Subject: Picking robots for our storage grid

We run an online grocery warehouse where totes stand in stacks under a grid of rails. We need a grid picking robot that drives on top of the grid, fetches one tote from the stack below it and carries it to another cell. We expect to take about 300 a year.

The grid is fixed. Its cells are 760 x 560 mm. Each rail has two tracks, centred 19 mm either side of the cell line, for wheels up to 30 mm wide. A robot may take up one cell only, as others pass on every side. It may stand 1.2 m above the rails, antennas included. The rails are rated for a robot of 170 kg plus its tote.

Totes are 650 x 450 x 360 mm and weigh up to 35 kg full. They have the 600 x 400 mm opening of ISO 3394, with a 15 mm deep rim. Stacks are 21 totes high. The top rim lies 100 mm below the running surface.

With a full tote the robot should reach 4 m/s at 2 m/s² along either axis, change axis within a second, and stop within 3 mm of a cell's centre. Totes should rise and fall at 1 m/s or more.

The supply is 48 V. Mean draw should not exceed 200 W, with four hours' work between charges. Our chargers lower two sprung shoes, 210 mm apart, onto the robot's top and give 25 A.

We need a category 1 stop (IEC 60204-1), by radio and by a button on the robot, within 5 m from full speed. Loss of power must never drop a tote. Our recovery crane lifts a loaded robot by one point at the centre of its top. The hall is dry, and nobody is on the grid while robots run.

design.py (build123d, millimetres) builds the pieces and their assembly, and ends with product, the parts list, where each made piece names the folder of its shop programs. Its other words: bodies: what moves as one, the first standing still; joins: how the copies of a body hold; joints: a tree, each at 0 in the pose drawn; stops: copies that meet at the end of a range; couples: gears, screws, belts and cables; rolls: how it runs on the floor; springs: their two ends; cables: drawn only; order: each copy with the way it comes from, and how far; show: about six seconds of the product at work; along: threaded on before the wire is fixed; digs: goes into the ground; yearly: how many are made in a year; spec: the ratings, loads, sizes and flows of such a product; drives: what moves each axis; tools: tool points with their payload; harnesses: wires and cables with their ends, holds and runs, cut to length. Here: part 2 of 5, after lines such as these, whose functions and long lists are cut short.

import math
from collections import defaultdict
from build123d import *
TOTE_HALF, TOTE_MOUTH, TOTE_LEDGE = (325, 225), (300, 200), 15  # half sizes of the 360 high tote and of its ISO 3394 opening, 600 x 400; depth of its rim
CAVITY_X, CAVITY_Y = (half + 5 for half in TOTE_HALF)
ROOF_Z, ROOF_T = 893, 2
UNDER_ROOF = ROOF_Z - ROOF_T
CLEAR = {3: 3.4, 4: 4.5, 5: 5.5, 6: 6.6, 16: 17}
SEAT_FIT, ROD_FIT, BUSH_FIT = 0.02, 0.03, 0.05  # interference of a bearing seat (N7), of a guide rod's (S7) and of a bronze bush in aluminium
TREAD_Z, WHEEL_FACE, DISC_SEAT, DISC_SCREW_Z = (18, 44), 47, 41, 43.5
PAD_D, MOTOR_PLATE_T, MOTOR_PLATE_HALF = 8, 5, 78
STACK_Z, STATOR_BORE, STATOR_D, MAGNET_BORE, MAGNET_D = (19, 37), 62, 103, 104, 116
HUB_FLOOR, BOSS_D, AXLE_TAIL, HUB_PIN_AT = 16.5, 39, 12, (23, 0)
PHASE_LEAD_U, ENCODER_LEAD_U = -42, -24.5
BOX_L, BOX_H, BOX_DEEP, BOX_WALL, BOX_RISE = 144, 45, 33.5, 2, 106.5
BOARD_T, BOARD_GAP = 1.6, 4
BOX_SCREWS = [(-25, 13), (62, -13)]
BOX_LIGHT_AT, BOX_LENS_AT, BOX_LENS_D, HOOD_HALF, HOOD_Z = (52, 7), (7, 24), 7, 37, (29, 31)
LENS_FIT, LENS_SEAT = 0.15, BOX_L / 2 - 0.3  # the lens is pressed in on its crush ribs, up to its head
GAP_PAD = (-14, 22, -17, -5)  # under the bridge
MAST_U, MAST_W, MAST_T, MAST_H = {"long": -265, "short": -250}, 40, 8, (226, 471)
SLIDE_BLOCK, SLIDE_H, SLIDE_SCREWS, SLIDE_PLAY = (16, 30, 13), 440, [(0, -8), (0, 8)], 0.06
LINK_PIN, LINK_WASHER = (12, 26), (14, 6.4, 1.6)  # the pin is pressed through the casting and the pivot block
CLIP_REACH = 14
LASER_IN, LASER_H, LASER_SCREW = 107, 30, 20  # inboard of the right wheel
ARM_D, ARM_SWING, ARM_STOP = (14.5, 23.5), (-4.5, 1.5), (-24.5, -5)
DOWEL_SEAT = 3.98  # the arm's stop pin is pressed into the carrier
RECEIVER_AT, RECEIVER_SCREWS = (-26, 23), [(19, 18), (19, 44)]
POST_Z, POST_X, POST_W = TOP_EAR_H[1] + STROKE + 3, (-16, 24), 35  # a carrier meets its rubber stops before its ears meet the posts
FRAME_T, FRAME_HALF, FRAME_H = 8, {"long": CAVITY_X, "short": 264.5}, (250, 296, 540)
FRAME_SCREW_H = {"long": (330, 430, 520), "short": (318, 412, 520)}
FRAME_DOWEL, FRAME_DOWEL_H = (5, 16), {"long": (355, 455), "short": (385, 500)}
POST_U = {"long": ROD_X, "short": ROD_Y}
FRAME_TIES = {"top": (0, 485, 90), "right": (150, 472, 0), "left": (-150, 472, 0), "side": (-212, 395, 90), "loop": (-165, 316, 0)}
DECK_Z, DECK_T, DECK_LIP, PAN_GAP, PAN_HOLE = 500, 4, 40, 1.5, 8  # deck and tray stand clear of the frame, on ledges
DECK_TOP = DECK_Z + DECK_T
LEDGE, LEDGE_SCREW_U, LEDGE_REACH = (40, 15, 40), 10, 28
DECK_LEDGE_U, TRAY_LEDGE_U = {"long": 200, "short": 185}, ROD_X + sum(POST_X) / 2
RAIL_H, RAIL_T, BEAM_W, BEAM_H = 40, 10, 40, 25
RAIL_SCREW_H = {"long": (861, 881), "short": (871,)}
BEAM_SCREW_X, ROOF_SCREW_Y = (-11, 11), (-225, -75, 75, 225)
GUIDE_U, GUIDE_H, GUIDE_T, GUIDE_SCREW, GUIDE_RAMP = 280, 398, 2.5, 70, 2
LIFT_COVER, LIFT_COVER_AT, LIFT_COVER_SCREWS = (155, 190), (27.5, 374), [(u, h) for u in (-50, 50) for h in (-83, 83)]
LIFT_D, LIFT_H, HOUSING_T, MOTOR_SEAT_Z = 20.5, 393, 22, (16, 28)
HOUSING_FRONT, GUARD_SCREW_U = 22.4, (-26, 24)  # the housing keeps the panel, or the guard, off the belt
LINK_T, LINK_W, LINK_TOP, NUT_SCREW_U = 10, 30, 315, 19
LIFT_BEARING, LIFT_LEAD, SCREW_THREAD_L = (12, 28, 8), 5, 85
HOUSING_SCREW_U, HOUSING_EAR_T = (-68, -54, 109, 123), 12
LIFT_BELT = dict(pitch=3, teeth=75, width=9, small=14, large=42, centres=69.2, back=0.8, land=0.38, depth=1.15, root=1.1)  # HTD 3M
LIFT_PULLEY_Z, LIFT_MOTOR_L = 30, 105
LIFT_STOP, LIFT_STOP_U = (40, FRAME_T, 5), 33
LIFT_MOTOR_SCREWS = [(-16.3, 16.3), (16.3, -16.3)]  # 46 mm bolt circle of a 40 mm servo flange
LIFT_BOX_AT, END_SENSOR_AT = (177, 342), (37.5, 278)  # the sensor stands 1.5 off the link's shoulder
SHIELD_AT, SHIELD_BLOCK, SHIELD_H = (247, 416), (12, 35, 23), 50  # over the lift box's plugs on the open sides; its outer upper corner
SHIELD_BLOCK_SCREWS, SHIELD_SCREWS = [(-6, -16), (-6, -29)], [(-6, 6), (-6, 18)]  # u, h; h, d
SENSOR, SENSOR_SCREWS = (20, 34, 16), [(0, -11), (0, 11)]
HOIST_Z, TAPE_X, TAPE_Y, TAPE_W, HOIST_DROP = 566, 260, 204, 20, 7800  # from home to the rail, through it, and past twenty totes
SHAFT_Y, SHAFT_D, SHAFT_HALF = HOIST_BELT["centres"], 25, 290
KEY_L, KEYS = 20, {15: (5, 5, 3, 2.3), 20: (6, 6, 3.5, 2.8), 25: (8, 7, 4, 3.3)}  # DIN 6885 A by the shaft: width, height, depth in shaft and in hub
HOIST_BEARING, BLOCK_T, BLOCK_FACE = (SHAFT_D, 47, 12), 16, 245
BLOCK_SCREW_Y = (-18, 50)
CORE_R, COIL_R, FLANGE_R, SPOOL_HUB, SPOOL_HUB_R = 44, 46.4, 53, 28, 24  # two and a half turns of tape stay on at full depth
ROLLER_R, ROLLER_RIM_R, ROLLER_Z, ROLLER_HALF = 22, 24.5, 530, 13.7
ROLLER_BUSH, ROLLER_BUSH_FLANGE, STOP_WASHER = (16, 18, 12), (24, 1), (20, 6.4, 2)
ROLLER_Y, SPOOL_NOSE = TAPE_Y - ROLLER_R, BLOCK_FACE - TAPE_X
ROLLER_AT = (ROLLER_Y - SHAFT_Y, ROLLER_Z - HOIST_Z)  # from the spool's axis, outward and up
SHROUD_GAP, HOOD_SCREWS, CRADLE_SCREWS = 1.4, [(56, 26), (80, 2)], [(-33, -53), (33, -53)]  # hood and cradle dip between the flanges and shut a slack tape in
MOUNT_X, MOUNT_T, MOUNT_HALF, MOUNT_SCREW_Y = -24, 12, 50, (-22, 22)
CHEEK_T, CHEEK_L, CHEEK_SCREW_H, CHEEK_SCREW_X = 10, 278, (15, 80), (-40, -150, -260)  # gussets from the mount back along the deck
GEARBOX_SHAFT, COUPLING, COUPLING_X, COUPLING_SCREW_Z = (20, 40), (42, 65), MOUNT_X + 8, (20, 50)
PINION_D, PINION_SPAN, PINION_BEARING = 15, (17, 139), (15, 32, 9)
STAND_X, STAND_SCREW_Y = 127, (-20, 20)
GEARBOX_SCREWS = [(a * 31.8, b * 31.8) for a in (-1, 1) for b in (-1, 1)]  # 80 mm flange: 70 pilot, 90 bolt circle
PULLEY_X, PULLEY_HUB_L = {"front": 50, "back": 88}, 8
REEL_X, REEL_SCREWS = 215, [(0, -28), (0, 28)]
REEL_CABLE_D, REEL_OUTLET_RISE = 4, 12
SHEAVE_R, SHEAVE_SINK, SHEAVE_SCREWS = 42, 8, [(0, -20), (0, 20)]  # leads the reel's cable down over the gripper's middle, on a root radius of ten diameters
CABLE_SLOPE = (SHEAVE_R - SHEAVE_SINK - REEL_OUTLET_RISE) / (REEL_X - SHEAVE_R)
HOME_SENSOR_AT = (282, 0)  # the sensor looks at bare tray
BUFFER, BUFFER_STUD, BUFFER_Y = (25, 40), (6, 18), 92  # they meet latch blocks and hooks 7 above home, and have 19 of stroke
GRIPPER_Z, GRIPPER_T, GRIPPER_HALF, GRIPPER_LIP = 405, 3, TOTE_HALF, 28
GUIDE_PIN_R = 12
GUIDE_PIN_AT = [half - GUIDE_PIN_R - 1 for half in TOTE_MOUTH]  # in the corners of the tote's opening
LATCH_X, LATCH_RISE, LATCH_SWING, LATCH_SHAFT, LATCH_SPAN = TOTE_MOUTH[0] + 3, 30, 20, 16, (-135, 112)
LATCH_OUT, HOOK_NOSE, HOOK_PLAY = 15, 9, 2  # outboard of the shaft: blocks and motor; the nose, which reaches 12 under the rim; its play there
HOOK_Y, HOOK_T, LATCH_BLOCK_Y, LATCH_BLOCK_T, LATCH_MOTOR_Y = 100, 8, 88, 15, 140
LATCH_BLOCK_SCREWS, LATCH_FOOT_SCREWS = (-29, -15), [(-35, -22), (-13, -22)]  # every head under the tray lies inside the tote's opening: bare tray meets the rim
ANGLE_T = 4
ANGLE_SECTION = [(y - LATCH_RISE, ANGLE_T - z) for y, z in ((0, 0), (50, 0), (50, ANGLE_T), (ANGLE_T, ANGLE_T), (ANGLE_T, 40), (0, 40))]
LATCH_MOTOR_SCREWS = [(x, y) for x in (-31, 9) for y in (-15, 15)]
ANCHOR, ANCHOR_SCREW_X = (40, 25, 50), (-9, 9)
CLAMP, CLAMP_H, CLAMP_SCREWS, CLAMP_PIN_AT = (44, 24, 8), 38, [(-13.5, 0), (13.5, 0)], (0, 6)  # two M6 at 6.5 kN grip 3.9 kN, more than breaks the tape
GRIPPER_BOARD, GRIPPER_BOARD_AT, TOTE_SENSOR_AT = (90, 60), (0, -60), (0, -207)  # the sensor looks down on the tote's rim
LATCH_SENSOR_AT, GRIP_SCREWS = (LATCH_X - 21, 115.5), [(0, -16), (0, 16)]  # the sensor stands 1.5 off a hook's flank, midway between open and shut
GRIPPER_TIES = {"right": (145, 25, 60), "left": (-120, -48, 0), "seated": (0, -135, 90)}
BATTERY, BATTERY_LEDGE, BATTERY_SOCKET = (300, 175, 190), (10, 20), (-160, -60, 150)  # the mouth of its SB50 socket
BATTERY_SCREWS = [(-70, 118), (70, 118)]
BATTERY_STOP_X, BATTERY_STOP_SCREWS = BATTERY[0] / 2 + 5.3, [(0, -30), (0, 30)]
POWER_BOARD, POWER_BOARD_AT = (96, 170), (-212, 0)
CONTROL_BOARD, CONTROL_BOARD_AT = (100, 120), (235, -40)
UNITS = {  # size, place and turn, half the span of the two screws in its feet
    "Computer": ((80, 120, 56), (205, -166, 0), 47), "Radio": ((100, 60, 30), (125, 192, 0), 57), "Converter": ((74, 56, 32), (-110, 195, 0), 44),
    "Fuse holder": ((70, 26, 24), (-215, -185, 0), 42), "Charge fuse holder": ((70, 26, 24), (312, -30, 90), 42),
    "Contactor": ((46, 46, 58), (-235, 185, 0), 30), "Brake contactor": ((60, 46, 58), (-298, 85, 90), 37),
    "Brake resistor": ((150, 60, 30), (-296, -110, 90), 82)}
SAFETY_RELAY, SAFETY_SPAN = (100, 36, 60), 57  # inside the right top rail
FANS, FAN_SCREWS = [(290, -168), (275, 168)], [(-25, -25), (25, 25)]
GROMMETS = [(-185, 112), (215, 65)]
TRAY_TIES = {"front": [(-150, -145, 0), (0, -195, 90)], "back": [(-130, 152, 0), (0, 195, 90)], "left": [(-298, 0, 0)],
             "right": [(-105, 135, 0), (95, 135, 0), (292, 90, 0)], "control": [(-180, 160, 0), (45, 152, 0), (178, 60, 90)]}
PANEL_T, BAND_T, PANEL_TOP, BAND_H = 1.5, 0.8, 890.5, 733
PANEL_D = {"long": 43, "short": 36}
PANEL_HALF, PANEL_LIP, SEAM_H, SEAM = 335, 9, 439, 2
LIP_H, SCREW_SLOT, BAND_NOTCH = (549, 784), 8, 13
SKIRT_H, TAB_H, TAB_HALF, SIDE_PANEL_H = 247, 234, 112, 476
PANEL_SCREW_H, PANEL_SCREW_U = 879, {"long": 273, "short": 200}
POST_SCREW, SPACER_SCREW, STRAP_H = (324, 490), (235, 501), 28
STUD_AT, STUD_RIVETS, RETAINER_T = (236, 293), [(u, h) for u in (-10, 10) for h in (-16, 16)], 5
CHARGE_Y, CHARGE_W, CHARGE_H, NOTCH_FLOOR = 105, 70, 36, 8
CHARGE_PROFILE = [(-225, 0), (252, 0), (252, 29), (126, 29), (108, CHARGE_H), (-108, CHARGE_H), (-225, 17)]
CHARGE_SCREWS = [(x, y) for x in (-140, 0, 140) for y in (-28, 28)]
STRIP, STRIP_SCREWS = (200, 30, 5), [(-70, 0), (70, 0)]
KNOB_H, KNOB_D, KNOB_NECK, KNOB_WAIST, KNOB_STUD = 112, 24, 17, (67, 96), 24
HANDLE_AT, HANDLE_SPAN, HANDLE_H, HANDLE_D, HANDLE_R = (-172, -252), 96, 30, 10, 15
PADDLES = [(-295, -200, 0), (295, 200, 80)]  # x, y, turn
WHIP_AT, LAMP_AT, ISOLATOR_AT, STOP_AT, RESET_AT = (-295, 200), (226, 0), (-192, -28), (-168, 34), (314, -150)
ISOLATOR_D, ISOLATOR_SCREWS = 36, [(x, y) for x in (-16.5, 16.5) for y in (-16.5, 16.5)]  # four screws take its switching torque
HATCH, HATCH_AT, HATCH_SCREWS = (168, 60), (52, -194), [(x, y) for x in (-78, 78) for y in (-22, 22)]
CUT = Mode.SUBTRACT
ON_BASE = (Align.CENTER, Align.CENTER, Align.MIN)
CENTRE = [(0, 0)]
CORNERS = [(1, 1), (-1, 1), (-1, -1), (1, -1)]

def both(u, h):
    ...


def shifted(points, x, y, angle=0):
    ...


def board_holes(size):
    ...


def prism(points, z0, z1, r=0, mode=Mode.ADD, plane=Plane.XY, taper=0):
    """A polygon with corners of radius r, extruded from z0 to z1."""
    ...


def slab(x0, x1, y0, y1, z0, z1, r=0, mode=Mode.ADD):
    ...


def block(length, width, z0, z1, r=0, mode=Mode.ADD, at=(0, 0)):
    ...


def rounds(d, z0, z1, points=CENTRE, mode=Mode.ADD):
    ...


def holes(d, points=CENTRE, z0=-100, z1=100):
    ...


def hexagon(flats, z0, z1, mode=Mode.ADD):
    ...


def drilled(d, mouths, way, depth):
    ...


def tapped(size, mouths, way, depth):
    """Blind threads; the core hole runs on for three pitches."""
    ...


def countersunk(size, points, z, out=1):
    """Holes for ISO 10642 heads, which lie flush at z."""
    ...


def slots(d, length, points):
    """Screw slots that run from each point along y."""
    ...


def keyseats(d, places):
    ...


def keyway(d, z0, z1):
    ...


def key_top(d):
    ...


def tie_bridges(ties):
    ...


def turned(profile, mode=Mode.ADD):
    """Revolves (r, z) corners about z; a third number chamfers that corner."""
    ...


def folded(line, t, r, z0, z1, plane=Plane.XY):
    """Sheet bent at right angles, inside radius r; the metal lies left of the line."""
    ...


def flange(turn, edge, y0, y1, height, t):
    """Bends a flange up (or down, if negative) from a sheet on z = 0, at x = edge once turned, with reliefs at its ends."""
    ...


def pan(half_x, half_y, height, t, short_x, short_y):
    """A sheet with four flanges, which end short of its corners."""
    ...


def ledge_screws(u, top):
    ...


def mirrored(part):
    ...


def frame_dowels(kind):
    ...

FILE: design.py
def side_frame(kind):
    half, (tip, knee, top) = FRAME_HALF[kind], FRAME_H
    with BuildPart() as frame:
        prism([(-55, tip), (55, tip), (half - 40, knee), (half, knee), (half, top), (-half, top), (-half, knee), (40 - half, knee)], 0, FRAME_T, 3)
        for window in ((-44, 99, 298, 450), (-185, -82, 345, 450), (137, half - 66, 385, 450), (-120, -30, 464, 492), (30, 120, 464, 492)):
            slab(*window, 0, FRAME_T, 8, CUT)
        tie_bridges(FRAME_TIES.values())
        holes(6, [(u, LIFT_H + HOUSING_T / 2) for u in HOUSING_SCREW_U])
        holes(CLEAR[5], ledge_screws(DECK_LEDGE_U[kind], DECK_Z))
        holes(FRAME_DOWEL[0], frame_dowels(kind))
        holes(3, shifted(BOX_SCREWS, *LIFT_BOX_AT) + shifted(SENSOR_SCREWS, *END_SENSOR_AT) + shifted(LIFT_COVER_SCREWS, *LIFT_COVER_AT))
        holes(6, shifted(SLIDE_SCREWS, MAST_U[kind], SLIDE_H))
        to_posts = [p for h in FRAME_SCREW_H[kind] for p in both(POST_U[kind], h)]
        if kind == "long":
            countersunk(6, to_posts, 0, -1)
            holes(6, both(*STUD_AT))
            holes(3, both(GUIDE_U, GUIDE_H - GUIDE_SCREW) + both(GUIDE_U, GUIDE_H + GUIDE_SCREW))
        else:
            countersunk(6, to_posts, FRAME_T)
            holes(4, both(*SPACER_SCREW) + shifted(SHIELD_BLOCK_SCREWS, *SHIELD_AT))
    return frame.part


def make_long_frame():
    return side_frame("long")


def make_short_frame():
    return side_frame("short")


def make_cavity_guide():
    with BuildPart() as guide:
        block(30, 196, 0, GUIDE_T)
        chamfer(guide.edges().filter_by(Axis.X).group_by(Axis.Z)[-1], GUIDE_RAMP)  # lead-in for the rising tote
        countersunk(3, [(0, -GUIDE_SCREW), (0, GUIDE_SCREW)], GUIDE_T)
    return guide.part


def make_lift_cover():
    """Shuts a lift's window toward the cavity, against fingers and what stands out of a tote."""
    belt = LIFT_H + LIFT_PULLEY_Z + belt_middle(LIFT_BELT)
    with BuildPart() as cover:
        block(*LIFT_COVER, 0, GUIDE_T)
        chamfer(cover.edges().filter_by(Axis.X).group_by(Axis.Z)[-1], GUIDE_RAMP)
        block(44, 24, 0, 1.2, 4, CUT, at=(-LIFT_COVER_AT[0], LIFT_COVER_AT[1] - belt))  # clears the belt
        countersunk(3, LIFT_COVER_SCREWS, GUIDE_T)
    return cover.part


def top_rail(kind):
    """Its origin is the middle of its upper inner edge."""
    with BuildPart() as rail:
        slab(-FRAME_HALF[kind], FRAME_HALF[kind], -RAIL_H, 0, 0, RAIL_T)
        holes(CLEAR[6], [p for h in RAIL_SCREW_H[kind] for p in both(POST_U[kind], h - UNDER_ROOF)])
        if kind == "long":
            holes(CLEAR[6], [(x, -BEAM_H / 2) for x in BEAM_SCREW_X])
        else:
            tapped(4, [(u, 0, RAIL_T / 2) for u in ROOF_SCREW_Y], (0, -1, 0), 10)
            holes(4, both(SAFETY_SPAN, -RAIL_H / 2))
    return rail.part


def make_long_top_rail():
    return top_rail("long")


def make_short_top_rail():
    return top_rail("short")


def make_roof_beam():
    half = CAVITY_Y + FRAME_T - RAIL_T
    with BuildPart() as beam:
        block(BEAM_W, 2 * half, -BEAM_H, 0)
        holes(16)
        tapped(5, [(0, s * CHARGE_Y + y, 0) for s in (-1, 1) for x, y in CHARGE_SCREWS if x == 0], (0, 0, -1), 12)
        for s in (-1, 1):
            tapped(6, [(x, s * half, -BEAM_H / 2) for x in BEAM_SCREW_X], (0, -s, 0), 14)
    return beam.part


def flange_holes(d, half_x, half_y, along_x, along_y, z):
    for s in (-1, 1):
        drilled(d, [(x, s * half_y, z) for x in along_x], (0, -s, 0), 5)
        drilled(d, [(s * half_x, y, z) for y in along_y], (-s, 0, 0), 5)


def block_screws():
    return [(a * (BLOCK_FACE - BLOCK_T / 2), b * (SHAFT_Y + y)) for a, b in CORNERS for y in BLOCK_SCREW_Y]


def deck_screws():
    return [(a * x, b * y) for a, b in CORNERS for x, y in ((DECK_LEDGE_U["long"], CAVITY_Y - LEDGE_REACH), (CAVITY_X - LEDGE_REACH, DECK_LEDGE_U["short"]))]


def tray_screws():
    return [(a * TRAY_LEDGE_U, b * (CAVITY_Y + FRAME_T - LEDGE_REACH)) for a, b in CORNERS]


def mount_screws():
    return [(MOUNT_X + MOUNT_T / 2, y) for y in MOUNT_SCREW_Y]


def stand_screws():
    return [(STAND_X + MOUNT_T / 2, y) for y in STAND_SCREW_Y]


def cheek_screws():
    return [(MOUNT_X + MOUNT_T + x, s * (MOUNT_HALF + CHEEK_T / 2)) for x in CHEEK_SCREW_X for s in (-1, 1)]


def buffer_places():
    return [(a * LATCH_X, b * BUFFER_Y) for a, b in CORNERS]


def make_hoist_deck():
    with BuildPart() as deck:
        pan(CAVITY_X - PAN_GAP, CAVITY_Y - PAN_GAP, DECK_LIP, DECK_T, 40, 30)
        with BuildSketch():
            with Locations(*[(a * TAPE_X, b * TAPE_Y) for a, b in CORNERS]):
                SlotOverall(TAPE_W + 12, 8)
            with Locations(*block_screws()):  # the bearing blocks slide out to tighten the belts
                SlotOverall(12, CLEAR[6], rotation=90)
        extrude(amount=DECK_T, mode=CUT)
        holes(PAN_HOLE, deck_screws())
        holes(CLEAR[6], mount_screws() + stand_screws())
        holes(CLEAR[5], cheek_screws())
        block(2 * SHEAVE_R + 22, 18, 0, DECK_T, 2, CUT, at=(SHEAVE_R, 0))
        holes(10, [HOME_SENSOR_AT])
        holes(4, shifted(REEL_SCREWS, REEL_X, 0) + shifted(SHEAVE_SCREWS, SHEAVE_R, 0))
        holes(BUFFER_STUD[0], buffer_places())
        holes(3, shifted(SENSOR_SCREWS, *HOME_SENSOR_AT))
    return deck.part


def make_electronics_tray():
    with BuildPart() as tray:
        pan(CAVITY_X + 5, CAVITY_Y + FRAME_T - PAN_GAP, -DECK_LIP, DECK_T, 52, 44)
        holes(PAN_HOLE, tray_screws())
        holes(8.75, BATTERY_SCREWS + shifted(BATTERY_SCREWS, 0, 0, 180))
        holes(4.2, shifted(board_holes(POWER_BOARD), *POWER_BOARD_AT) + shifted(board_holes(CONTROL_BOARD), *CONTROL_BOARD_AT))
        holes(4, [p for _, at, span in UNITS.values() for p in shifted(both(span, 0), *at)] + [p for at in FANS for p in shifted(FAN_SCREWS, *at)])
        holes(4, [p for at in both(BATTERY_STOP_X, 0) for p in shifted(BATTERY_STOP_SCREWS, *at)])
        holes(56, FANS)
        holes(28, GROMMETS)
        tie_bridges([tie for ties in TRAY_TIES.values() for tie in ties])
    return tray.part


def make_battery_clamp():
    side, (ledge, height) = BATTERY[1] / 2, BATTERY_LEDGE
    with BuildPart() as clamp:
        folded([(side + 0.5, height), (side + ledge + 2, height), (side + ledge + 2, 0), (128, 0)], 2, 2, -90, 90, Plane.YZ)
        holes(CLEAR[6], BATTERY_SCREWS)
    return clamp.part


def make_battery_stop():
    with BuildPart() as stop:
        block(10, 80, 0, 12)
        holes(CLEAR[4], BATTERY_STOP_SCREWS)
    return stop.part


# ---------------------------------------------------------------- wheel lift and hoist
def make_lift_housing():
    back, motor, seat, width = LIFT_D - FRAME_T, LIFT_BELT["centres"], LIFT_BEARING[1] - SEAT_FIT, LIFT_BEARING[2]
    ear = back - HOUSING_EAR_T
    with BuildPart() as housing:
        prism([(-76, ear), (-36, ear), (-36, -HOUSING_FRONT), (93, -HOUSING_FRONT), (93, ear), (131, ear), (131, back), (93, back),
               (93, LIFT_D), (-36, LIFT_D), (-36, back), (-76, back)], 0, MOTOR_SEAT_Z[1])
        fillet(housing.edges().filter_by(Axis.Z).filter_by_position(Axis.X, -40, 100).filter_by_position(Axis.Y, ear - 1, back + 1), 4.5)
        block(43, 60, 0, MOTOR_SEAT_Z[0], mode=CUT, at=(motor - 1, 0))
        slab(-80, 32, -30, 30, HOUSING_T, MOTOR_SEAT_Z[1], mode=CUT)
        turned([(0, 0), (seat / 2 + 0.4, 0), (seat / 2, 0.4), (seat / 2, width), (11.5, width), (11.5, HOUSING_T - width), (seat / 2, HOUSING_T - width),
                (seat / 2, HOUSING_T - 0.4), (seat / 2 + 0.4, HOUSING_T), (0, HOUSING_T)], CUT)
        holes(31, [(motor, 0)])  # the motor shifts in its holes to tighten the belt
        holes(5.2, shifted(LIFT_MOTOR_SCREWS, motor, 0))
        drilled(CLEAR[6], [(u, ear, HOUSING_T / 2) for u in HOUSING_SCREW_U], (0, 1, 0), HOUSING_EAR_T)
        tapped(4, [(u, -HOUSING_FRONT, HOUSING_T / 2) for u in GUARD_SCREW_U], (0, 1, 0), 9)
    return housing.part


def make_belt_guard():
    """For the open sides, round the belt's front, top and ends; its origin lies on the housing's front, level with its screws."""
    with BuildPart() as guard:
        folded([(-9, 0), (43, 0), (43, -34)], PANEL_T, PANEL_T, -34, 93, Plane.YZ)
        flange(0, 93, 18, 39, -35, PANEL_T)  # the ends stand just above the housing, which is lower on the screw's side
        flange(180, 34, -39, -12, -35, PANEL_T)
        holes(CLEAR[4], [(u, 0) for u in GUARD_SCREW_U])
    return guard.part


def make_shield_block():
    """Its origin, as the shield's, is its outer upper corner on the frame."""
    width, length, height = SHIELD_BLOCK
    with BuildPart() as stand:
        slab(-width, 0, -length, 0, 0, height)
        holes(CLEAR[4], SHIELD_BLOCK_SCREWS)
        drilled(4, [(0, *p) for p in SHIELD_SCREWS], (-1, 0, 0), width)
    return stand.part


def make_plug_shield():
    with BuildPart() as shield:
        folded([(-45, BOX_DEEP), (0, BOX_DEEP), (0, 0.5)], PANEL_T, PANEL_T, 0, SHIELD_H, Plane.XZ)
        drilled(CLEAR[4], [(0, *p) for p in SHIELD_SCREWS], (1, 0, 0), PANEL_T)
    return shield.part


def make_right_bearing_block():
    foot, seat, width, pads = DECK_TOP - HOIST_Z, HOIST_BEARING[1] - SEAT_FIT, HOIST_BEARING[2], HOOD_SCREWS + CRADLE_SCREWS
    with BuildPart() as stand:
        with BuildSketch() as outline:
            Polygon((-40, foot), (88, foot), (88, 5), (59, 34), (-40, 34), align=None)
            fillet(outline.vertices().filter_by_position(Axis.Y, foot + 1, 35), 8)
        extrude(amount=-BLOCK_T)
        rounds(11, 0, TAPE_X - TAPE_W / 2 - BLOCK_FACE, pads)
        turned([(0, 0), (seat / 2 + 0.4, 0), (seat / 2, -0.4), (seat / 2, -width), (20, -width), (20, -BLOCK_T), (0, -BLOCK_T)], CUT)
        holes(ROLLER_BUSH[0], [ROLLER_AT])
        holes(5, pads)
        tapped(6, [(x, foot, -BLOCK_T / 2) for x in BLOCK_SCREW_Y], (0, 1, 0), 14)
    return stand.part


def make_left_bearing_block():
    return mirrored(make_right_bearing_block())


def make_hoist_mount():
    foot = DECK_TOP - HOIST_Z
    with BuildPart() as mount:
        slab(-MOUNT_HALF, MOUNT_HALF, foot, 45, 0, MOUNT_T)
        holes(70)
        holes(CLEAR[6], GEARBOX_SCREWS)
        tapped(6, [(y, foot, MOUNT_T / 2) for y in MOUNT_SCREW_Y], (0, 1, 0), 14)
        for s in (-1, 1):
            tapped(5, [(s * MOUNT_HALF, foot + h, MOUNT_T / 2) for h in CHEEK_SCREW_H], (-s, 0, 0), 12)
    return mount.part


def make_hoist_cheek():
    with BuildPart() as cheek:
        prism([(-CHEEK_L, 0), (0, 0), (0, 92), (-25, 92), (-CHEEK_L, 24)], 0, CHEEK_T, 2)
        holes(CLEAR[5], [(-MOUNT_T / 2, h) for h in CHEEK_SCREW_H])
        tapped(5, [(x, 0, CHEEK_T / 2) for x in CHEEK_SCREW_X], (0, 1, 0), 14)
    return cheek.part


def make_pinion_stand():
    foot, seat, floor = DECK_TOP - HOIST_Z, (PINION_BEARING[1] - SEAT_FIT) / 2, MOUNT_T - PINION_BEARING[2]
    with BuildPart() as stand:
        slab(-30, 30, foot, 24, 0, MOUNT_T)
        turned([(0, 0), (13.5, 0), (13.5, floor), (seat, floor), (seat, MOUNT_T - 0.4), (seat + 0.4, MOUNT_T), (0, MOUNT_T)], CUT)
        holes(12, [(0, foot + round(REEL_OUTLET_RISE + CABLE_SLOPE * (REEL_X - STAND_X - MOUNT_T / 2)))])
        tapped(6, [(y, foot, MOUNT_T / 2) for y in STAND_SCREW_Y], (0, 1, 0), 14)
    return stand.part


def pinion_key_places():
    return [COUPLING_X + COUPLING_SCREW_Z[1], *[x + 12 for x in PULLEY_X.values()]]


def make_pinion_shaft():
    with BuildPart() as shaft:
        rounds(PINION_D, *PINION_SPAN)
        keyseats(PINION_D, pinion_key_places())
    return shaft.part


def key_places():
    """Along a spool shaft: both spools, and the pulley of either shaft."""
    return [-TAPE_X - 14, TAPE_X + 14, *[x + 12 for x in PULLEY_X.values()]]


def make_spool_shaft():
    with BuildPart() as shaft:
        rounds(SHAFT_D, -SHAFT_HALF, SHAFT_HALF)
        keyseats(SHAFT_D, key_places())
    return shaft.part


def make_spool():
    gap, bore, nose = TAPE_W / 2 + 0.5, SHAFT_D / 2 + 0.015, SPOOL_NOSE
    with BuildPart() as spool:
        turned([(bore, nose), (15, nose), (15, -gap - 3), (FLANGE_R, -gap - 3, 0.5), (FLANGE_R, -gap), (CORE_R, -gap), (CORE_R, gap), (FLANGE_R, gap),
                (FLANGE_R, gap + 3, 0.5), (SPOOL_HUB_R, gap + 3), (SPOOL_HUB_R, SPOOL_HUB, 0.5), (bore, SPOOL_HUB)])
        keyway(SHAFT_D, nose, SPOOL_HUB)
        drilled(5, [(SPOOL_HUB_R, 0, 21)], (-1, 0, 0), 12)
        tapped(4, [(-CORE_R, 0, 0)], (1, 0, 0), 12)  # a sunk screw holds the tape by its eyelet
        with Locations(Plane((-CORE_R, 0, 0), z_dir=(1, 0, 0))):
            Cone(4.8, 2, 2.8, align=ON_BASE, mode=CUT)
    return spool.part


def make_guide_roller():
    gap, bore, end, rim = TAPE_W / 2 + 0.5, ROLLER_BUSH[1] / 2, ROLLER_HALF, ROLLER_RIM_R
    with BuildPart() as roller:
        turned([(bore, -end), (rim, -end, 0.5), (rim, -gap), (ROLLER_R, -gap), (ROLLER_R, gap), (rim, gap), (rim, end, 0.5), (bore, end)])
    return roller.part


def make_roller_pin():
    """Pressed through its block up to the head. A tape snatched with 1.07 kN bends it with 29 N m: 72 MPa."""
    seat, journal, end = (ROLLER_BUSH[0] + ROD_FIT) / 2, ROLLER_BUSH[0] / 2 - 0.03, 2 * (TAPE_X - BLOCK_FACE)
    with BuildPart() as pin:
        turned([(0, -BLOCK_T - 3), (9.5, -BLOCK_T - 3), (9.5, -BLOCK_T), (seat, -BLOCK_T), (seat, -0.5), (journal, 0), (journal, end, 0.6), (0, end)])
        tapped(6, [(0, 0, end)], (0, 0, -1), 10)
    return pin.part


def make_tape_hood():
    """Lies over coil, free run and roller; its origin is on the spool's axis."""
    coil, roller, (u, v), foot = COIL_R + SHROUD_GAP, ROLLER_R + SHROUD_GAP, ROLLER_AT, DECK_TOP - HOIST_Z + 5
    normal = Vector(u, v).normalized().rotate(Axis.Z, math.degrees(math.acos((coil - roller) / math.hypot(u, v))))
    leaves, meets = normal * coil, Vector(u, v) + normal * roller
    with BuildPart() as hood:
        with BuildSketch():
            with BuildLine():
                FilletPolyline((-58, -20), (-58, 26), (-26, 58), (36, 58), (103, -9), (103, foot), radius=25)
                Polyline((103, foot), (u + roller, foot), (u + roller, v))
                RadiusArc((u + roller, v), meets, -roller)
                Line(meets, leaves)
                RadiusArc(leaves, (-coil, 0), -coil)
                Polyline((-coil, 0), (-coil, -20), (-58, -20))
            make_face()
        extrude(amount=TAPE_W / 2, both=True)
        holes(CLEAR[5], HOOD_SCREWS)
    return hood.part


def make_tape_cradle():
    """Lies under the coil; its origin is on the spool's axis."""
    with BuildPart() as cradle:
        slab(-40, 40, DECK_TOP - HOIST_Z + 1, -36, -TAPE_W / 2, TAPE_W / 2, 3)
        holes(2 * (COIL_R + SHROUD_GAP))
        holes(CLEAR[5], CRADLE_SCREWS)
    return cradle.part


# ---------------------------------------------------------------- gripper
def latch_screws():
    """In the tray, for the latch at +x: the screws of its two blocks, and those of its motor angle."""
    return ([(LATCH_X + x, s * LATCH_BLOCK_Y) for x in LATCH_BLOCK_SCREWS for s in (-1, 1)],
            [(LATCH_X + x, LATCH_MOTOR_Y - z) for x, z in LATCH_FOOT_SCREWS])


def make_gripper_tray():
    with BuildPart() as tray:
        pan(*GRIPPER_HALF, GRIPPER_LIP, GRIPPER_T, 40, 45)
        for turn in (0, 180):
            for size, points in zip((5, 4), latch_screws()):
                holes(CLEAR[size], shifted(points, 0, 0, turn))
            holes(3, shifted(shifted(SENSOR_SCREWS, *LATCH_SENSOR_AT, 90), 0, 0, turn))
        for a, b in CORNERS:
            slab(a * (LATCH_X - 40), a * (LATCH_X - 6), b * (HOOK_Y - 5.5), b * (HOOK_Y + 5.5), 0, GRIPPER_T, 2, CUT)
            slab(a * 65, a * 190, b * 70, b * 150, 0, GRIPPER_T, 15, CUT)
            holes(CLEAR[6], [(a * GUIDE_PIN_AT[0], b * GUIDE_PIN_AT[1])])
            holes(CLEAR[5], [(a * TAPE_X + x, b * (TAPE_Y - ANCHOR[1] / 2)) for x in ANCHOR_SCREW_X])
        holes(4.2, shifted(board_holes(GRIPPER_BOARD), *GRIPPER_BOARD_AT))
        holes(10, [TOTE_SENSOR_AT])
        tie_bridges(GRIPPER_TIES.values())
        holes(3, shifted(SENSOR_SCREWS, *TOTE_SENSOR_AT, 90) + GRIP_SCREWS)
    return tray.part


def make_guide_pin():
    with BuildPart() as pin:
        turned([(0, -70), (4, -70), (GUIDE_PIN_R, -35), (GUIDE_PIN_R, 0, 0.5), (0, 0)])
        tapped(6, [(0, 0, 0)], (0, 0, -1), 19)
    return pin.part


def make_tape_anchor():
    length, width, height = ANCHOR
    with BuildPart() as anchor:
        slab(-length / 2, length / 2, -width, 0, 0, height)
        tapped(5, [(x, -width / 2, 0) for x in ANCHOR_SCREW_X], (0, 0, 1), 11)
        for d, points in ((6, CLAMP_SCREWS), (DOWEL_SEAT, [CLAMP_PIN_AT])):
            drilled(d, [(x, 0, CLAMP_H - down) for x, down in points], (0, -1, 0), width)
    return anchor.part


def make_tape_clamp():
    """Once the gripper is level, the tape's tail is pierced through the middle hole and pinned to the anchor."""
    with BuildPart() as clamp:
        block(*CLAMP[:2], 0, CLAMP[2], 2)
        holes(CLEAR[6], CLAMP_SCREWS)
        holes(4.1, [CLAMP_PIN_AT])
    return clamp.part


def make_hook():
    ledge = -LATCH_RISE - GRIPPER_T - TOTE_LEDGE - HOOK_PLAY
    with BuildPart() as hook:  # the nose lies under the shaft, so the load does not open it
        prism([(15, 15), (-22, 15), (-22, ledge - 16), (-6, ledge - 16), (HOOK_NOSE, ledge - 6), (HOOK_NOSE, ledge), (-10, ledge), (-10, -20), (15, -12)],
              -HOOK_T / 2, HOOK_T / 2, 2.5)
        holes(LATCH_SHAFT + 0.03)
        drilled(4, [(15, 0, 0)], (-1, 0, 0), 37)
    return hook.part


def make_latch_shaft():
    with BuildPart() as shaft:
        rounds(LATCH_SHAFT, *LATCH_SPAN)
        drilled(8.1, [(0, 0, LATCH_SPAN[0])], (0, 0, 1), 12)
        drilled(4, [(LATCH_SHAFT / 2, 0, s * HOOK_Y) for s in (-1, 1)], (-1, 0, 0), LATCH_SHAFT)
        drilled(5, [(0, LATCH_SHAFT / 2, LATCH_SPAN[0] + 6)], (0, -1, 0), LATCH_SHAFT / 2)
    return shaft.part


def make_latch_block():
    with BuildPart() as stand:
        slab(LATCH_OUT - 50, LATCH_OUT, -LATCH_RISE, 15, -LATCH_BLOCK_T / 2, LATCH_BLOCK_T / 2)
        holes(LATCH_SHAFT + 2)
        tapped(5, [(x, -LATCH_RISE, 0) for x in LATCH_BLOCK_SCREWS], (0, 1, 0), 11)
    return stand.part

def make_latch_motor_angle():
    with BuildPart() as angle:
        prism(ANGLE_SECTION, -43, LATCH_OUT, plane=Plane.YZ)
        holes(14)
        holes(CLEAR[4], LATCH_MOTOR_SCREWS)
        drilled(4, [(x, -LATCH_RISE, z) for x, z in LATCH_FOOT_SCREWS], (0, 1, 0), ANGLE_T)
    return angle.part


# ---------------------------------------------------------------- panels and roof
def make_upper_panel():
    foot = SEAM_H + SEAM / 2
    with BuildPart() as panel:
        slab(-PANEL_HALF, PANEL_HALF, foot, PANEL_TOP, 0, PANEL_T)
        flange(0, PANEL_HALF, *LIP_H, -PANEL_LIP, PANEL_T)
        flange(180, PANEL_HALF, -LIP_H[1], -LIP_H[0], -PANEL_LIP, PANEL_T)
        slots(CLEAR[4], -SCREW_SLOT, both(PANEL_SCREW_U["long"], PANEL_SCREW_H))
        slots(CLEAR[4], SCREW_SLOT, both(*POST_SCREW))
    return panel.part


def make_lower_panel():
    top = SEAM_H - SEAM / 2
    with BuildPart() as panel:
        slab(-PANEL_HALF, PANEL_HALF, SKIRT_H, top, 0, PANEL_T)
        prism([(5 - TAB_HALF, TAB_H), (TAB_HALF - 5, TAB_H), (TAB_HALF, SKIRT_H), (-TAB_HALF, SKIRT_H)], 0, PANEL_T)
        flange(0, PANEL_HALF, POST_Z + 1, top, -PANEL_LIP, PANEL_T)  # the lips end above the carriers' ears
        flange(180, PANEL_HALF, -top, -POST_Z - 1, -PANEL_LIP, PANEL_T)
        holes(CLEAR[6], both(*STUD_AT))
        holes(3.1, [p for at in both(*STUD_AT) for p in shifted(STUD_RIVETS, *at)])
    return panel.part


def make_stud_retainer():
    with BuildPart() as plate:
        block(34, 46, -RETAINER_T, 0, 4)
        holes(CLEAR[6])
        holes(3.1, STUD_RIVETS)
    return plate.part


SIDE_HALF = CAVITY_Y + PANEL_D["long"] + PANEL_T
SIDE_RETURN = CAVITY_X + PANEL_D["short"] - PANEL_HALF - SEAM


def make_side_panel():
    with BuildPart() as panel:
        folded([(SIDE_HALF, -SIDE_RETURN), (SIDE_HALF, PANEL_T), (-SIDE_HALF, PANEL_T), (-SIDE_HALF, -SIDE_RETURN)], PANEL_T, PANEL_T, -PANEL_TOP, -SIDE_PANEL_H, Plane.XZ)
        holes(CLEAR[4], both(PANEL_SCREW_U["short"], PANEL_SCREW_H) + both(*SPACER_SCREW))
        for h in (LIP_H[0] - 1, LIP_H[1] + 1):
            block(2 * SIDE_HALF, 2, -SIDE_RETURN, 3 - SIDE_RETURN, mode=CUT, at=(0, h))
    return panel.part


def make_long_band():
    with BuildPart() as band:
        slab(4 - PANEL_HALF, PANEL_HALF - 4, BAND_H, PANEL_TOP, 0, BAND_T, 1)
        slots(BAND_NOTCH, 20, both(PANEL_SCREW_U["long"], PANEL_SCREW_H - 4))
    return band.part


def make_short_band():
    with BuildPart() as band:
        folded([(-SIDE_HALF, -24), (-SIDE_HALF, 0), (SIDE_HALF, 0), (SIDE_HALF, -24)], BAND_T, PANEL_T, -PANEL_TOP, -BAND_H, Plane.XZ)
        slots(BAND_NOTCH, 20, both(PANEL_SCREW_U["short"], PANEL_SCREW_H - 4))
    return band.part


def make_corner_strap():
    corner = SIDE_HALF - SPACER_SCREW[0]
    with BuildPart() as strap:
        folded([(-10, 0), (corner, 0), (corner, -SIDE_RETURN - PANEL_T)], PANEL_T, PANEL_T, -STRAP_H / 2, STRAP_H / 2, Plane.XZ)
        holes(CLEAR[4])
    return strap.part


def charge_points(points):
    return [p for s in (-1, 1) for p in shifted(points, 0, s * CHARGE_Y)]


def roof_screws():
    return [p for y in ROOF_SCREW_Y for p in both(CAVITY_X + RAIL_T / 2, y)]


def make_roof():
    half_x, half_y = CAVITY_X + PANEL_D["short"], CAVITY_Y + PANEL_D["long"]
    along = [(-u, u) for u in PANEL_SCREW_U.values()]
    with BuildPart() as roof:
        pan(half_x, half_y, -23, ROOF_T, 80, 14)
        flange_holes(5.4, half_x, half_y, *along, PANEL_SCREW_H - UNDER_ROOF)
        holes(CLEAR[16])
        holes(CLEAR[4], roof_screws())
        holes(CLEAR[5], shifted(both(HANDLE_SPAN / 2, 0), *HANDLE_AT))
        holes(6.4, charge_points(CHARGE_SCREWS))
        holes(26, charge_points(STRIP_SCREWS))
        holes(22.3, [LAMP_AT, STOP_AT])  # IEC 60947-5-1 panel holes
        holes(ISOLATOR_D + 0.5, [ISOLATOR_AT])
        holes(CLEAR[4], shifted(ISOLATOR_SCREWS, *ISOLATOR_AT))
        holes(CLINCH[4][0], shifted(HATCH_SCREWS, *HATCH_AT))
        block(90, HATCH[1] - 16, 0, ROOF_T, 8, CUT, at=(HATCH_AT[0] + 22, HATCH_AT[1]))  # under the hatch, beside the beam
        holes(6.5, [WHIP_AT, *[p[:2] for p in PADDLES]])  # SMA bulkheads
        holes(8.2, [RESET_AT])
    return roof.part


def make_roof_hatch():
    with BuildPart() as hatch:
        block(*HATCH, 0, ROOF_T, 4)
        holes(CLEAR[4], HATCH_SCREWS)
    return hatch.part


def make_charge_rail():
    length, width, thick = STRIP
    with BuildPart() as rail:
        with BuildSketch(Plane.XZ) as profile:
            Polygon(*CHARGE_PROFILE, align=None)
            fillet(profile.vertices().sort_by_distance(CHARGE_PROFILE[3])[0], 20)
        extrude(amount=CHARGE_W / 2, both=True)
        block(length + 0.6, width + 0.6, CHARGE_H - thick + 1, CHARGE_H, 8.3, CUT)
        for x, y in CHARGE_SCREWS:
            block(18, 34, NOTCH_FLOOR, CHARGE_H, 8.5, CUT, at=(x, math.copysign(CHARGE_W / 2, y)))
        holes(CLEAR[5], CHARGE_SCREWS + STRIP_SCREWS)
        holes(11, STRIP_SCREWS, CHARGE_H - thick - 5)
    return rail.part


def make_contact_strip():
    length, width, thick = STRIP
    with BuildPart() as strip:
        block(length, width, 0, thick, 8)
        countersunk(5, STRIP_SCREWS, thick)
    return strip.part


def make_lifting_knob():
    r, neck, (low, high) = KNOB_D / 2, KNOB_NECK / 2, KNOB_WAIST
    with BuildPart() as knob:
        turned([(0, -KNOB_STUD), (8, -KNOB_STUD, 1.5), (8, -4.5), (6.5, -4.5), (6.5, 0), (r, 0), (r, low), (neck, low), (neck, high), (r, high), (r, high + 6), (6, KNOB_H), (0, KNOB_H)])
        for s in (-1, 1):  # flats for a 21 mm spanner
            slab(-r, r, s * 10.5, s * r, 8, 26, mode=CUT)
    return knob.part


def make_handle():
    half = HANDLE_SPAN / 2
    with BuildPart() as handle:
        with BuildLine(Plane.XZ):
            FilletPolyline((-half, 0), (-half, HANDLE_H), (half, HANDLE_H), (half, 0), radius=HANDLE_R)
        with BuildSketch(Plane((-half, 0, 0))):
            Circle(HANDLE_D / 2)
        sweep()
        tapped(5, [(x, 0, 0) for x in (-half, half)], (0, 0, 1), 10)
    return handle.part


# ---------------------------------------------------------------- standard parts
SCREW_KINDS = {"Cap": "ISO4762", "Button": "ISO7380", "Countersunk": "ISO10642", "Set": "ISO4026"}
CAP_HEAD, BUTTON_HEAD = {3: 5.5, 4: 7, 5: 8.5, 6: 10}, {3: 5.7, 4: 7.6, 5: 9.5, 6: 10.5}
CAP_KEY, LOW_KEY = {3: 2.5, 4: 3, 5: 4, 6: 5}, {3: 2, 4: 2.5, 5: 3, 6: 4}
SHOULDER = {6: (5, 9.5, 10, 4.5)}  # ISO 7379: thread, its length, head, its height
CLINCH = {4: (5.4, 7.9, 2), 5: (6.4, 8.7, 2), 6: (8.75, 11, 4)}  # shank, body, height
CLIP_BORE, WASHER, SENSOR_WASHER = 6, (12, 6.4, 1.6), (7, 3.2, 1.5)


def make_screw(kind, size, length):
    r, rim = size / 2, BUTTON_HEAD[size] / 2
    head, key = {"Cap": ([(r, 0), (CAP_HEAD[size] / 2, 0), (CAP_HEAD[size] / 2, size)], CAP_KEY[size]),
                 "Button": ([(r, 0), (rim, 0), (0.92 * rim, 0.22 * size), (0.5 * rim, 0.55 * size)], LOW_KEY[size]),
                 "Countersunk": ([(r, -0.62 * size), (1.12 * size, 0)], LOW_KEY[size]),
                 "Set": ([(r, 0)], r)}[kind]
    top = head[-1][1]
    with BuildPart() as screw:
        turned([(0, -length), (r, -length), *head, (0, top)])
        hexagon(key, top - 0.4 * size, top, CUT)
    return screw.part


def make_shoulder_screw(d, length):
    thread, reach, head, height = SHOULDER[d]
    with BuildPart() as screw:
        rounds(thread, -reach, 0)
        rounds(d, 0, length)
        rounds(head, length, length + height)
        hexagon(d / 2, length + 2, length + height, CUT)
    return screw.part


def make_ring(outside, bore, length):
    with BuildPart() as ring:
        rounds(outside, 0, length)
        if bore:
            holes(bore, CENTRE, 0, length)
    return ring.part


def make_nut(size, flats, height):
    with BuildPart() as nut:
        hexagon(flats, 0, height)
        holes(size)
    return nut.part


def make_clinch_nut(size):
    shank, body, height = CLINCH[size]
    with BuildPart() as nut:
        rounds(shank, -0.9, 0)
        rounds(body, 0, height)
        holes(size)
    return nut.part


def make_inner_ring(bore, outside, width):
    return make_ring(bore + 0.32 * (outside - bore), bore, width)


def make_outer_ring(bore, outside, width):
    return make_ring(outside, bore + 0.32 * (outside - bore) + 0.1, width)


def make_bush(bore, outside, length):
    return make_ring(outside, bore, length)


def make_roller_bush():
    (bore, outside, length), (rim, thick) = ROLLER_BUSH, ROLLER_BUSH_FLANGE
    with BuildPart() as bush:
        rounds(outside, thick - length, 0)
        rounds(rim, 0, thick)
        holes(bore)
    return bush.part


def make_link_pin():
    with BuildPart() as pin:
        turned([(0, 0), (LINK_PIN[0] / 2, 0, 0.6), (LINK_PIN[0] / 2, LINK_PIN[1], 0.6), (0, LINK_PIN[1])])
        holes(6, CENTRE, LINK_PIN[1] - 12)
    return pin.part


def make_buffer():
    with BuildPart() as buffer:
        rounds(BUFFER[0], 0, BUFFER[1])
        rounds(BUFFER_STUD[0], -BUFFER_STUD[1], 0)
    return buffer.part


def make_rubber_stop():
    with BuildPart() as stop:
        block(*LIFT_STOP[:2], -LIFT_STOP[2], 0)
    return stop.part


def make_gap_pad():
    with BuildPart() as pad:
        slab(*GAP_PAD, 0, BOARD_GAP)
    return pad.part


def make_circlip():
    """Its lugs point into the groove, so that it clears the bearing's standing inner ring."""
    with BuildPart() as clip:
        rounds(33.68, -1.2, 0)
        holes(27.1)
        slab(10, 20, -3, 3, -2, 1, mode=CUT)
    return clip.part


def make_rivet():
    grip = PANEL_T + RETAINER_T
    with BuildPart() as rivet:
        turned([(0, -grip - 1.8), (2.6, -grip - 1.8, 1.4), (2.6, -grip), (1.5, -grip), (1.5, 0), (2.6, 0), (2.6, 1.8, 1.4), (0, 1.8)])
    return rivet.part


def make_key(shaft):
    with BuildPart() as key:
        with BuildSketch(Plane.YZ.offset(key_top(shaft))):
            SlotOverall(KEY_L, KEYS[shaft][0], rotation=90)
        extrude(amount=-KEYS[shaft][1])
    return key.part


def make_cable_clip():
    r = CLIP_BORE / 2 + 2
    with BuildPart() as clip:
        slab(-5.5, CLIP_REACH, -5, 5, 0, 1.6, 3)
        with Locations((CLIP_REACH, 0, r)):
            Cylinder(r, 12, rotation=(90, 0, 0))
            Cylinder(CLIP_BORE / 2, 12, rotation=(90, 0, 0), mode=CUT)
        holes(4.3)
    return clip.part


def make_wheel_plug():
    grip = WHEEL_FACE - DISC_SEAT
    with BuildPart() as plug:
        turned([(0, -grip - 1.5), (3.8, -grip - 1.5), (4.6, -grip), (4.1, -grip), (4.1, 0), (5.5, 0), (5.5, 0.5), (0, 0.5)])
    return plug.part


def make_status_lens():
    shank, head = (BOX_LENS_D + LENS_FIT) / 2, BOX_LENS_D / 2 + 0.6
    with BuildPart() as lens:
        turned([(0, -3.5), (shank, -3.5, 0.4), (shank, 0), (head, 0), (head, 0.8, 0.4), (0, 0.8)])
    return lens.part


def make_grommet():
    with BuildPart() as grommet:
        turned([(10, -2.5), (16, -2.5), (16, 0), (14, 0), (14, DECK_T), (16, DECK_T), (16, DECK_T + 2.5), (10, DECK_T + 2.5)])
    return grommet.part


PILLARS = {"Stud pillar": (6, PANEL_D["long"] - RETAINER_T - FRAME_T), "Side pillar": (4, PANEL_D["short"] - FRAME_T)}


def make_pillar(size, length):
    with BuildPart() as pillar:
        hexagon(CAP_HEAD[size], 0, length)
        rounds(size, -FRAME_T, 0)
        holes(size, CENTRE, length - 14)
    return pillar.part


def make_panel_stud():
    with BuildPart() as stud:
        turned([(0, -16), (3, -16), (3, 0), (12, 0), (12, 0.8), (6, 0.8), (6, 3, 0.8), (0, 3)])
        hexagon(4, 0.5, 3, CUT)
    return stud.part


# ---------------------------------------------------------------- bought units
def make_stator():
    low, high = STACK_Z
    with BuildPart() as stator:
        with BuildSketch(Plane.XY.offset(low)):
            Circle(STATOR_D / 2)
            Circle(48, mode=CUT)
            with PolarLocations(50, 24, 7.5):
                Rectangle(6, 2, mode=CUT)
            Circle(36)
            Circle(STATOR_BORE / 2, mode=CUT)
        extrude(amount=high - low)
        with Locations((0, 0, (low + high) / 2)), PolarLocations(41.8, 24):
            Box(13, 8.2, high - low + 6)
        rounds(8, PAD_D + 0.5, low, [(PHASE_LEAD_U, 0)])
    return stator.part


def make_encoder_head():
    with BuildPart() as head:
        block(5, 8, HUB_FLOOR, 24, at=(ENCODER_LEAD_U, 0))
        rounds(4.8, PAD_D + 0.5, HUB_FLOOR, [(ENCODER_LEAD_U, 0)])
    return head.part


def make_rail_laser():
    with BuildPart() as laser:
        block(56, 12, 0, 8, 5.5)
        slab(-9, 9, -6, 24, 0, 18, 2)
        with BuildSketch(Plane((0, 24, 9), z_dir=(0, 1, 0))):  # the plug's coupling nut
            RegularPolygon(7.5, 6)
        extrude(amount=10)
        with Locations(Plane((0, 34, 9), z_dir=(0, 1, 0))):
            Cylinder(8, 24, align=ON_BASE)
            with Locations((0, 0, 24)):
                Cone(8, 6, 18, align=ON_BASE)
        drilled(8, [(0, -6, 11)], (0, 1, 0), 2)
        holes(CLEAR[4], both(LASER_SCREW, 0))
    return laser.part


def make_odometer_encoder():
    with BuildPart() as encoder:
        rounds(20, *ARM_D)
        rounds(26, ARM_D[1], 29.5)
        holes(6.06, CENTRE, 18)
    return encoder.part


def make_odometer_encoder_shaft():
    with BuildPart() as shaft:
        rounds(6, 18.1, 45)
    return shaft.part


def make_line_driver():
    with BuildPart() as driver:
        slab(-13, 13, 0, 28, 0, 22, 3)
        slab(-66, 0, 1, 56, 0, 7, 3)
        slab(0, 25, 11, 51, 0, 3, 2)
        slab(-12, 12, 27, 47, 2, 18)
        prism([(-14, 46), (14, 46), (14, 70), (10, 80), (13, 86), (-13, 86), (-10, 80), (-14, 70)], 1, 20)
        slab(-11, 11, 6, 26, 22, 23.5, 2)
        slab(-13, 13, 46, 48.5, 20, 21)
        for h in (36, 57, 68, 79):  # seams of plug and hood
            block(30, 0.8, 17.3 if h < 46 else 19.3, 22, mode=CUT, at=(0, h))
        holes(4, both(8.5, 41.5), 16)
        holes(CLEAR[4], RECEIVER_SCREWS)
    return driver.part


def make_sensor():
    with BuildPart() as sensor:
        block(*SENSOR[:2], 0, SENSOR[2], 2)
        holes(CLEAR[3], SENSOR_SCREWS)
    return sensor.part


def make_ball_screw():
    with BuildPart() as screw:
        rounds(16, -SCREW_THREAD_L, 0)
        holes(6, CENTRE, -SCREW_THREAD_L, 12 - SCREW_THREAD_L)
        rounds(12, 0, LIFT_PULLEY_Z)
        rounds(10, LIFT_PULLEY_Z, 49)
        slab(4.5, 6, -5, 5, LIFT_PULLEY_Z, 49, mode=CUT)
    return screw.part


def make_ball_nut():
    with BuildPart() as nut:
        rounds(48, 0, 10)
        block(60, 40, 0, 10, mode=Mode.INTERSECT)
        rounds(28, 0, 50)
        holes(16)
        holes(5.5, [p for angle in (-45, 0, 45) for p in shifted(both(NUT_SCREW_U, 0), 0, 0, angle)])
    return nut.part


def make_lift_motor():
    with BuildPart() as motor:
        block(40, 40, -70, 0, 3)
        block(38, 38, -LIFT_MOTOR_L, -70, 5)
        rounds(30, 0, 2.5)
        holes(6.06, CENTRE, -40)
        holes(4, LIFT_MOTOR_SCREWS, -9)
    return motor.part


def make_lift_motor_shaft():
    with BuildPart() as shaft:
        rounds(6, -39.9, 33)
        slab(2.5, 4, -3, 3, 12, 33, mode=CUT)
    return shaft.part


def belt_geometry(belt):
    """Pitch radii of the small and the large pulley, and the slope and length of the runs."""
    r1, r2 = (belt[size] * belt["pitch"] / math.tau for size in ("small", "large"))
    slope = math.asin((r1 - r2) / belt["centres"])
    return r1, r2, slope, belt["centres"] * math.cos(slope)


def make_belt(belt):
    """From the small pulley at the origin to the large one on +x."""
    r1, r2, a, run = belt_geometry(belt)
    centres, wrap = belt["centres"], r2 * (math.pi - 2 * a)
    length = 2 * run + wrap + r1 * (math.pi + 2 * a)

    def point(s, h):
        if s < run:
            return (r1 + h) * math.sin(a) + s * math.cos(a), (r1 + h) * math.cos(a) - s * math.sin(a)
        if s < run + wrap:
            turn = math.pi / 2 - a - (s - run) / r2
            return centres + (r2 + h) * math.cos(turn), (r2 + h) * math.sin(turn)
        s -= run + wrap
        if s < run:
            return centres + (r2 + h) * math.sin(a) - s * math.cos(a), -(r2 + h) * math.cos(a) - s * math.sin(a)
        turn = a - math.pi / 2 - (s - run) / r1
        return (r1 + h) * math.cos(turn), (r1 + h) * math.sin(turn)

    tooth = [(u * belt["root"], -belt["land"] - h * belt["depth"]) for u, h in ((-0.9, 0), (-0.45, 1), (0.45, 1), (0.9, 0))]
    back = [point(s, belt["back"]) for s in (0, run, run + wrap / 2, run + wrap, 2 * run + wrap, (length + 2 * run + wrap) / 2)]
    with BuildPart() as loop:
        with BuildSketch():
            with BuildLine():
                Line(*back[:2])
                ThreePointArc(*back[1:4])
                Line(*back[3:5])
                ThreePointArc(*back[4:], back[0])
            make_face()
            Polygon(*[point((k + 0.5) * length / belt["teeth"] + u, h) for k in range(belt["teeth"]) for u, h in tooth][::-1], align=None, mode=CUT)
        extrude(amount=belt["width"] / 2, both=True)
    return loop.part


def belt_middle(belt):
    return PULLEY_HUB_L + 2 + belt["width"] / 2


def make_pulley(belt, size, bore, hub, screw, flanged=True, keyed=False):
    r1, r2, a, run = belt_geometry(belt)
    pitch, r = belt["pitch"], r1 if size == "small" else r2
    first = math.pi / 2 - a - (pitch / 2 - (run if size == "large" else 0)) / r
    tip, end = r - belt["land"], 2 * belt_middle(belt) - PULLEY_HUB_L
    with BuildPart() as pulley:
        with BuildSketch(Plane.XY.offset(PULLEY_HUB_L + 1)):
            Circle(tip)
            with PolarLocations(tip, belt[size], math.degrees(first)):
                Polygon(*[(x * belt["depth"], y * belt["root"]) for x, y in ((0.1, 1), (-1.1, 0.5), (-1.1, -0.5), (0.1, -1))], align=None, mode=CUT)
        extrude(amount=belt["width"] + 2)
        rounds(hub, 0, PULLEY_HUB_L + 1)
        for z in (PULLEY_HUB_L, end - 1) if flanged else ():
            rounds(2 * tip + 5, z, z + 1)
        holes(bore)
        if keyed:
            keyway(bore, 0, end)
        drilled(screw, [(0, 0, PULLEY_HUB_L / 2)], (1, 0, 0), hub)
    return pulley.part


def make_hoist_motor():
    with BuildPart() as motor:
        rounds(69.96, 0, 3)
        block(80, 80, -14, 0, 4)
        rounds(78, -80, -14)
        block(80, 80, -232, -80, 9)
        slab(-30, 30, 30, 62, -232, -130, 3)
        holes(GEARBOX_SHAFT[0] + 0.06, CENTRE, -30)
        holes(6, GEARBOX_SCREWS, -13)
    return motor.part


def make_hoist_motor_shaft():
    d, length = GEARBOX_SHAFT
    with BuildPart() as shaft:
        rounds(d, -29.9, length)
        slab(0, key_top(d), -KEYS[d][0] / 2, KEYS[d][0] / 2, length - 30, length - 2)
    return shaft.part


def make_coupling():
    outside, length = COUPLING
    with BuildPart() as coupling:
        rounds(outside, 0, length)
        for d, z0, z1 in ((GEARBOX_SHAFT[0], 0, length / 2), (PINION_D, length / 2, length)):
            holes(d, CENTRE, z0, z1)
            keyway(d, z0, z1)
        drilled(5, [(0, 0, z) for z in COUPLING_SCREW_Z], (1, 0, 0), outside)
    return coupling.part


def make_cable_reel():
    with BuildPart() as reel:
        block(50, 70, 0, 3, 4)
        block(40, 30, 3, 20)
        with Locations((0, 0, 60)):
            Cylinder(55, 36, rotation=(90, 0, 0))
        drilled(8, [(0, 0, REEL_OUTLET_RISE)], (-1, 0, CABLE_SLOPE), 60)
        holes(CLEAR[4], REEL_SCREWS)
    return reel.part


def make_fairlead():
    """The sheave's box, which hangs through the deck; z is the sheave's axis and y is up. Two bridges keep the cable in the groove."""
    reach = SHEAVE_R + 8
    with BuildPart() as box:
        for s in (-1, 1):
            prism([(-reach, -10), (14, -10), (14, SHEAVE_R + 4), (-30, SHEAVE_R + 4), (-reach, 24)], s * 5.5, s * 8, 4)
            slab(-14, 14, SHEAVE_SINK, SHEAVE_SINK + 3, s * 8, s * 27)
        rounds(8, -8, 8)
        rounds(4, -8, 8, [p for angle in (115, 170) for p in shifted([(SHEAVE_R + 5.7, 0)], 0, 0, angle)])
        drilled(CLEAR[4], [(x, SHEAVE_SINK, z) for x, z in SHEAVE_SCREWS], (0, 1, 0), 3)
    return box.part


def make_fairlead_sheave():
    groove = REEL_CABLE_D / 2 + 0.2
    with BuildPart() as sheave:
        rounds(2 * SHEAVE_R + 6, -5, 5)
        with BuildSketch(Plane.XZ):
            with Locations((SHEAVE_R + 3.2, 0)):
                SlotCenterToCenter(6, 2 * groove)
        revolve(axis=Axis.Z, mode=CUT)
        holes(8.06)
    return sheave.part
